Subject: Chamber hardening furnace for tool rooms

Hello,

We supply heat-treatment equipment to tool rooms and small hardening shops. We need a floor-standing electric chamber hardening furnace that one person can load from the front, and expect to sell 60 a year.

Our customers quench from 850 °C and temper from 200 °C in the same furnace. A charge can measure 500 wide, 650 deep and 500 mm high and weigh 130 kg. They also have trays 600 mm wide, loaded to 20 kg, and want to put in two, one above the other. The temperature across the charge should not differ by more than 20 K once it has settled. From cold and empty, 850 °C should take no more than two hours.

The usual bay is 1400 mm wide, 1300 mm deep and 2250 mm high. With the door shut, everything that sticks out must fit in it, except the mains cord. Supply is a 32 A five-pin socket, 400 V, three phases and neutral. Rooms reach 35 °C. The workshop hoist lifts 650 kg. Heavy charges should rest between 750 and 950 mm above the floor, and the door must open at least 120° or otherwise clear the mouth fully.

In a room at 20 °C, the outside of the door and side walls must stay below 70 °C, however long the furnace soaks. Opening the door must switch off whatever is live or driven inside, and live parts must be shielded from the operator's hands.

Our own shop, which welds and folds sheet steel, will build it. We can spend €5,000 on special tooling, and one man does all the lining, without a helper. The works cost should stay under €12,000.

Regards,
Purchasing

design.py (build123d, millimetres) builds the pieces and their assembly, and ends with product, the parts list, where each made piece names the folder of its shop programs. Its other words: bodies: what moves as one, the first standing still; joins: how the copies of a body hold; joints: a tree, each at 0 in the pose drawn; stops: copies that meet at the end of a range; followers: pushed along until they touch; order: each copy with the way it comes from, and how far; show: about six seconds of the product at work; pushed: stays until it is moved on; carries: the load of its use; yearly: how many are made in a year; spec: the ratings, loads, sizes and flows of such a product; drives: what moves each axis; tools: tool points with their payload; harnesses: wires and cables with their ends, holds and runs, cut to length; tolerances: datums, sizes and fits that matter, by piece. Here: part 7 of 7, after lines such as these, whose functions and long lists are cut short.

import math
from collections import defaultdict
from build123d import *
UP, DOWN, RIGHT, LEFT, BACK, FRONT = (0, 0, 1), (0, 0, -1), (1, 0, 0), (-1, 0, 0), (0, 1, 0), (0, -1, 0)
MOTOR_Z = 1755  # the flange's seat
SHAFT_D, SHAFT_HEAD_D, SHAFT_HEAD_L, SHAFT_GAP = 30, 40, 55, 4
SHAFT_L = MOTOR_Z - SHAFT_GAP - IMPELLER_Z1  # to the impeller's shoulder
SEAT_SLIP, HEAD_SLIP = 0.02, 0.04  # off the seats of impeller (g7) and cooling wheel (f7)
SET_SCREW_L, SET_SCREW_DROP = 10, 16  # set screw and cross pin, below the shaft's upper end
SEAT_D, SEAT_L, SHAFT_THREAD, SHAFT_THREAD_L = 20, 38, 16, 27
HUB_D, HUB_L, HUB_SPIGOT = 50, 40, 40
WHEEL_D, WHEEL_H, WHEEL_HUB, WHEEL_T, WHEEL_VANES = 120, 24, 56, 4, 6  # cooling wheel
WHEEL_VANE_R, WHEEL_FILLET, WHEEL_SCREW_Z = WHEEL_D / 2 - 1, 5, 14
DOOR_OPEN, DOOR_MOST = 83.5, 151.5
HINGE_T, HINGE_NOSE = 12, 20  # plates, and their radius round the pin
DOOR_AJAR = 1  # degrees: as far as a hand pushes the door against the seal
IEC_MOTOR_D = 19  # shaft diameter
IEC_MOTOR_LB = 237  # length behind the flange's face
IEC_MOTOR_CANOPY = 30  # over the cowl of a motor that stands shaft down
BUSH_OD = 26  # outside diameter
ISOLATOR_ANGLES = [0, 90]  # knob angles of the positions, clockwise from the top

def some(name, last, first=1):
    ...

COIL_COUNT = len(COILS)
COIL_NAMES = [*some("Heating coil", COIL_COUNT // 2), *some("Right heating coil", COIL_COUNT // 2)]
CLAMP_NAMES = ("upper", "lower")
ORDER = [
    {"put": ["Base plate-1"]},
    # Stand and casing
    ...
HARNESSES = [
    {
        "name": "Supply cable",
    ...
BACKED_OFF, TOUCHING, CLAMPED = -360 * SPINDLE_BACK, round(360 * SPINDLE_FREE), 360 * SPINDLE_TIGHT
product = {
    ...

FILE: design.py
    "tolerances": {
        "Fan shaft": {
            "general": "ISO 2768-mK",
            "features": [
                {"at": [0, 0, -SET_SCREW_DROP / 2], "d": IEC_MOTOR_D, "size": "H7", "ra": 1.6},
                {"at": [0, 0, WHEEL_SCREW_Z - SHAFT_HEAD_L], "d": SHAFT_HEAD_D - HEAD_SLIP, "size": "js7", "ra": 1.6},
                {"at": [0, 0, -SHAFT_L - SEAT_L / 2], "d": SEAT_D - SEAT_SLIP, "size": "js7", "ra": 1.6},
            ],
        },
        "Cooling wheel": {"general": "ISO 2768-mK", "features": [{"at": [0, 0, WHEEL_T], "d": SHAFT_HEAD_D, "size": "H7", "ra": 1.6}]},
        "Impeller hub": {"general": "ISO 2768-mK", "features": [{"at": [0, 0, -HUB_L / 2], "d": SEAT_D, "size": "H7", "ra": 1.6}]},
        **{f"{name} hinge plate": {"features": [{"at": [0, 0, HINGE_T / 2], "d": BUSH_OD, "size": "H7"}]} for name in ("Lower", "Upper")},
    },
    "order": ORDER,
    "harnesses": HARNESSES,
    "show": [
        {"move": {"door": DOOR_AJAR - DOOR_OPEN, "upper spindle": BACKED_OFF, "lower spindle": BACKED_OFF}, "seconds": 1.3},
        {"move": {"upper bail": 90, "lower bail": 90}, "seconds": 0.5},
        {"move": {"upper spindle": TOUCHING, "lower spindle": TOUCHING}, "seconds": 0.3},
        {"move": {"upper spindle": CLAMPED, "lower spindle": CLAMPED, "door": -DOOR_OPEN}, "seconds": 0.7},
        {"move": {"main switch": ISOLATOR_ANGLES[1], "fan selector": 90, "heat selector": 90}, "seconds": 0.4},
        {"move": {"fan": 1080}, "seconds": 0.75, "steady": True},  # this way round, drag tightens the impeller's nut
        {"move": {"heat selector": 0, "fan selector": 0, "fan": 1800}, "seconds": 0.5, "steady": True},  # the fan runs on
        {"move": {"upper spindle": TOUCHING, "lower spindle": TOUCHING, "door": DOOR_AJAR - DOOR_OPEN}, "seconds": 0.6},
        {"move": {"upper spindle": BACKED_OFF, "lower spindle": BACKED_OFF}, "seconds": 0.3},
        {"move": {"upper bail": 0, "lower bail": 0}, "seconds": 0.5},
        {"move": {"door": 20}, "seconds": 1.3},
    ],
    "spec": {
        "grams": 500000,
        "size": [None, None, MOTOR_Z + IEC_MOTOR_LB + IEC_MOTOR_CANOPY],
        "volts": 400,
        "watts": 20000,
        "rpm": 1400,
        "hot": {  # with the chamber at 850
            **dict.fromkeys(COIL_NAMES, 950),
            **dict.fromkeys(some("Coil link", COIL_COUNT // 2) + some("Lead pin", COIL_COUNT), 860),
            **dict.fromkeys(some("Lead-out", COIL_COUNT), 150),  # at the terminal; the end in the duct is as hot as the links
        },
        "loads": [
            {"on": "Door handle-1", "newtons": 400, "way": DOWN},  # someone leans on the open door
            *[{"on": eye, "newtons": 2800, "way": UP} for eye in ("Eye bolt-1", "Eye bolt-4")],  # lifted, with two slings slack
        ],
        "mates": [["Motor plate-1", "IEC 80 B5 bell"], ["Impeller hub-1", "keyed hub 20"]],
        "work": [{"drive": f"{name} spindle", "by": "hand", "out": f"{name} spindle", "travel": CLAMPED - BACKED_OFF, "newtons": 1500} for name in CLAMP_NAMES],  # newtons: the thrust on the keeper, from 100 N at the ball
    },
}
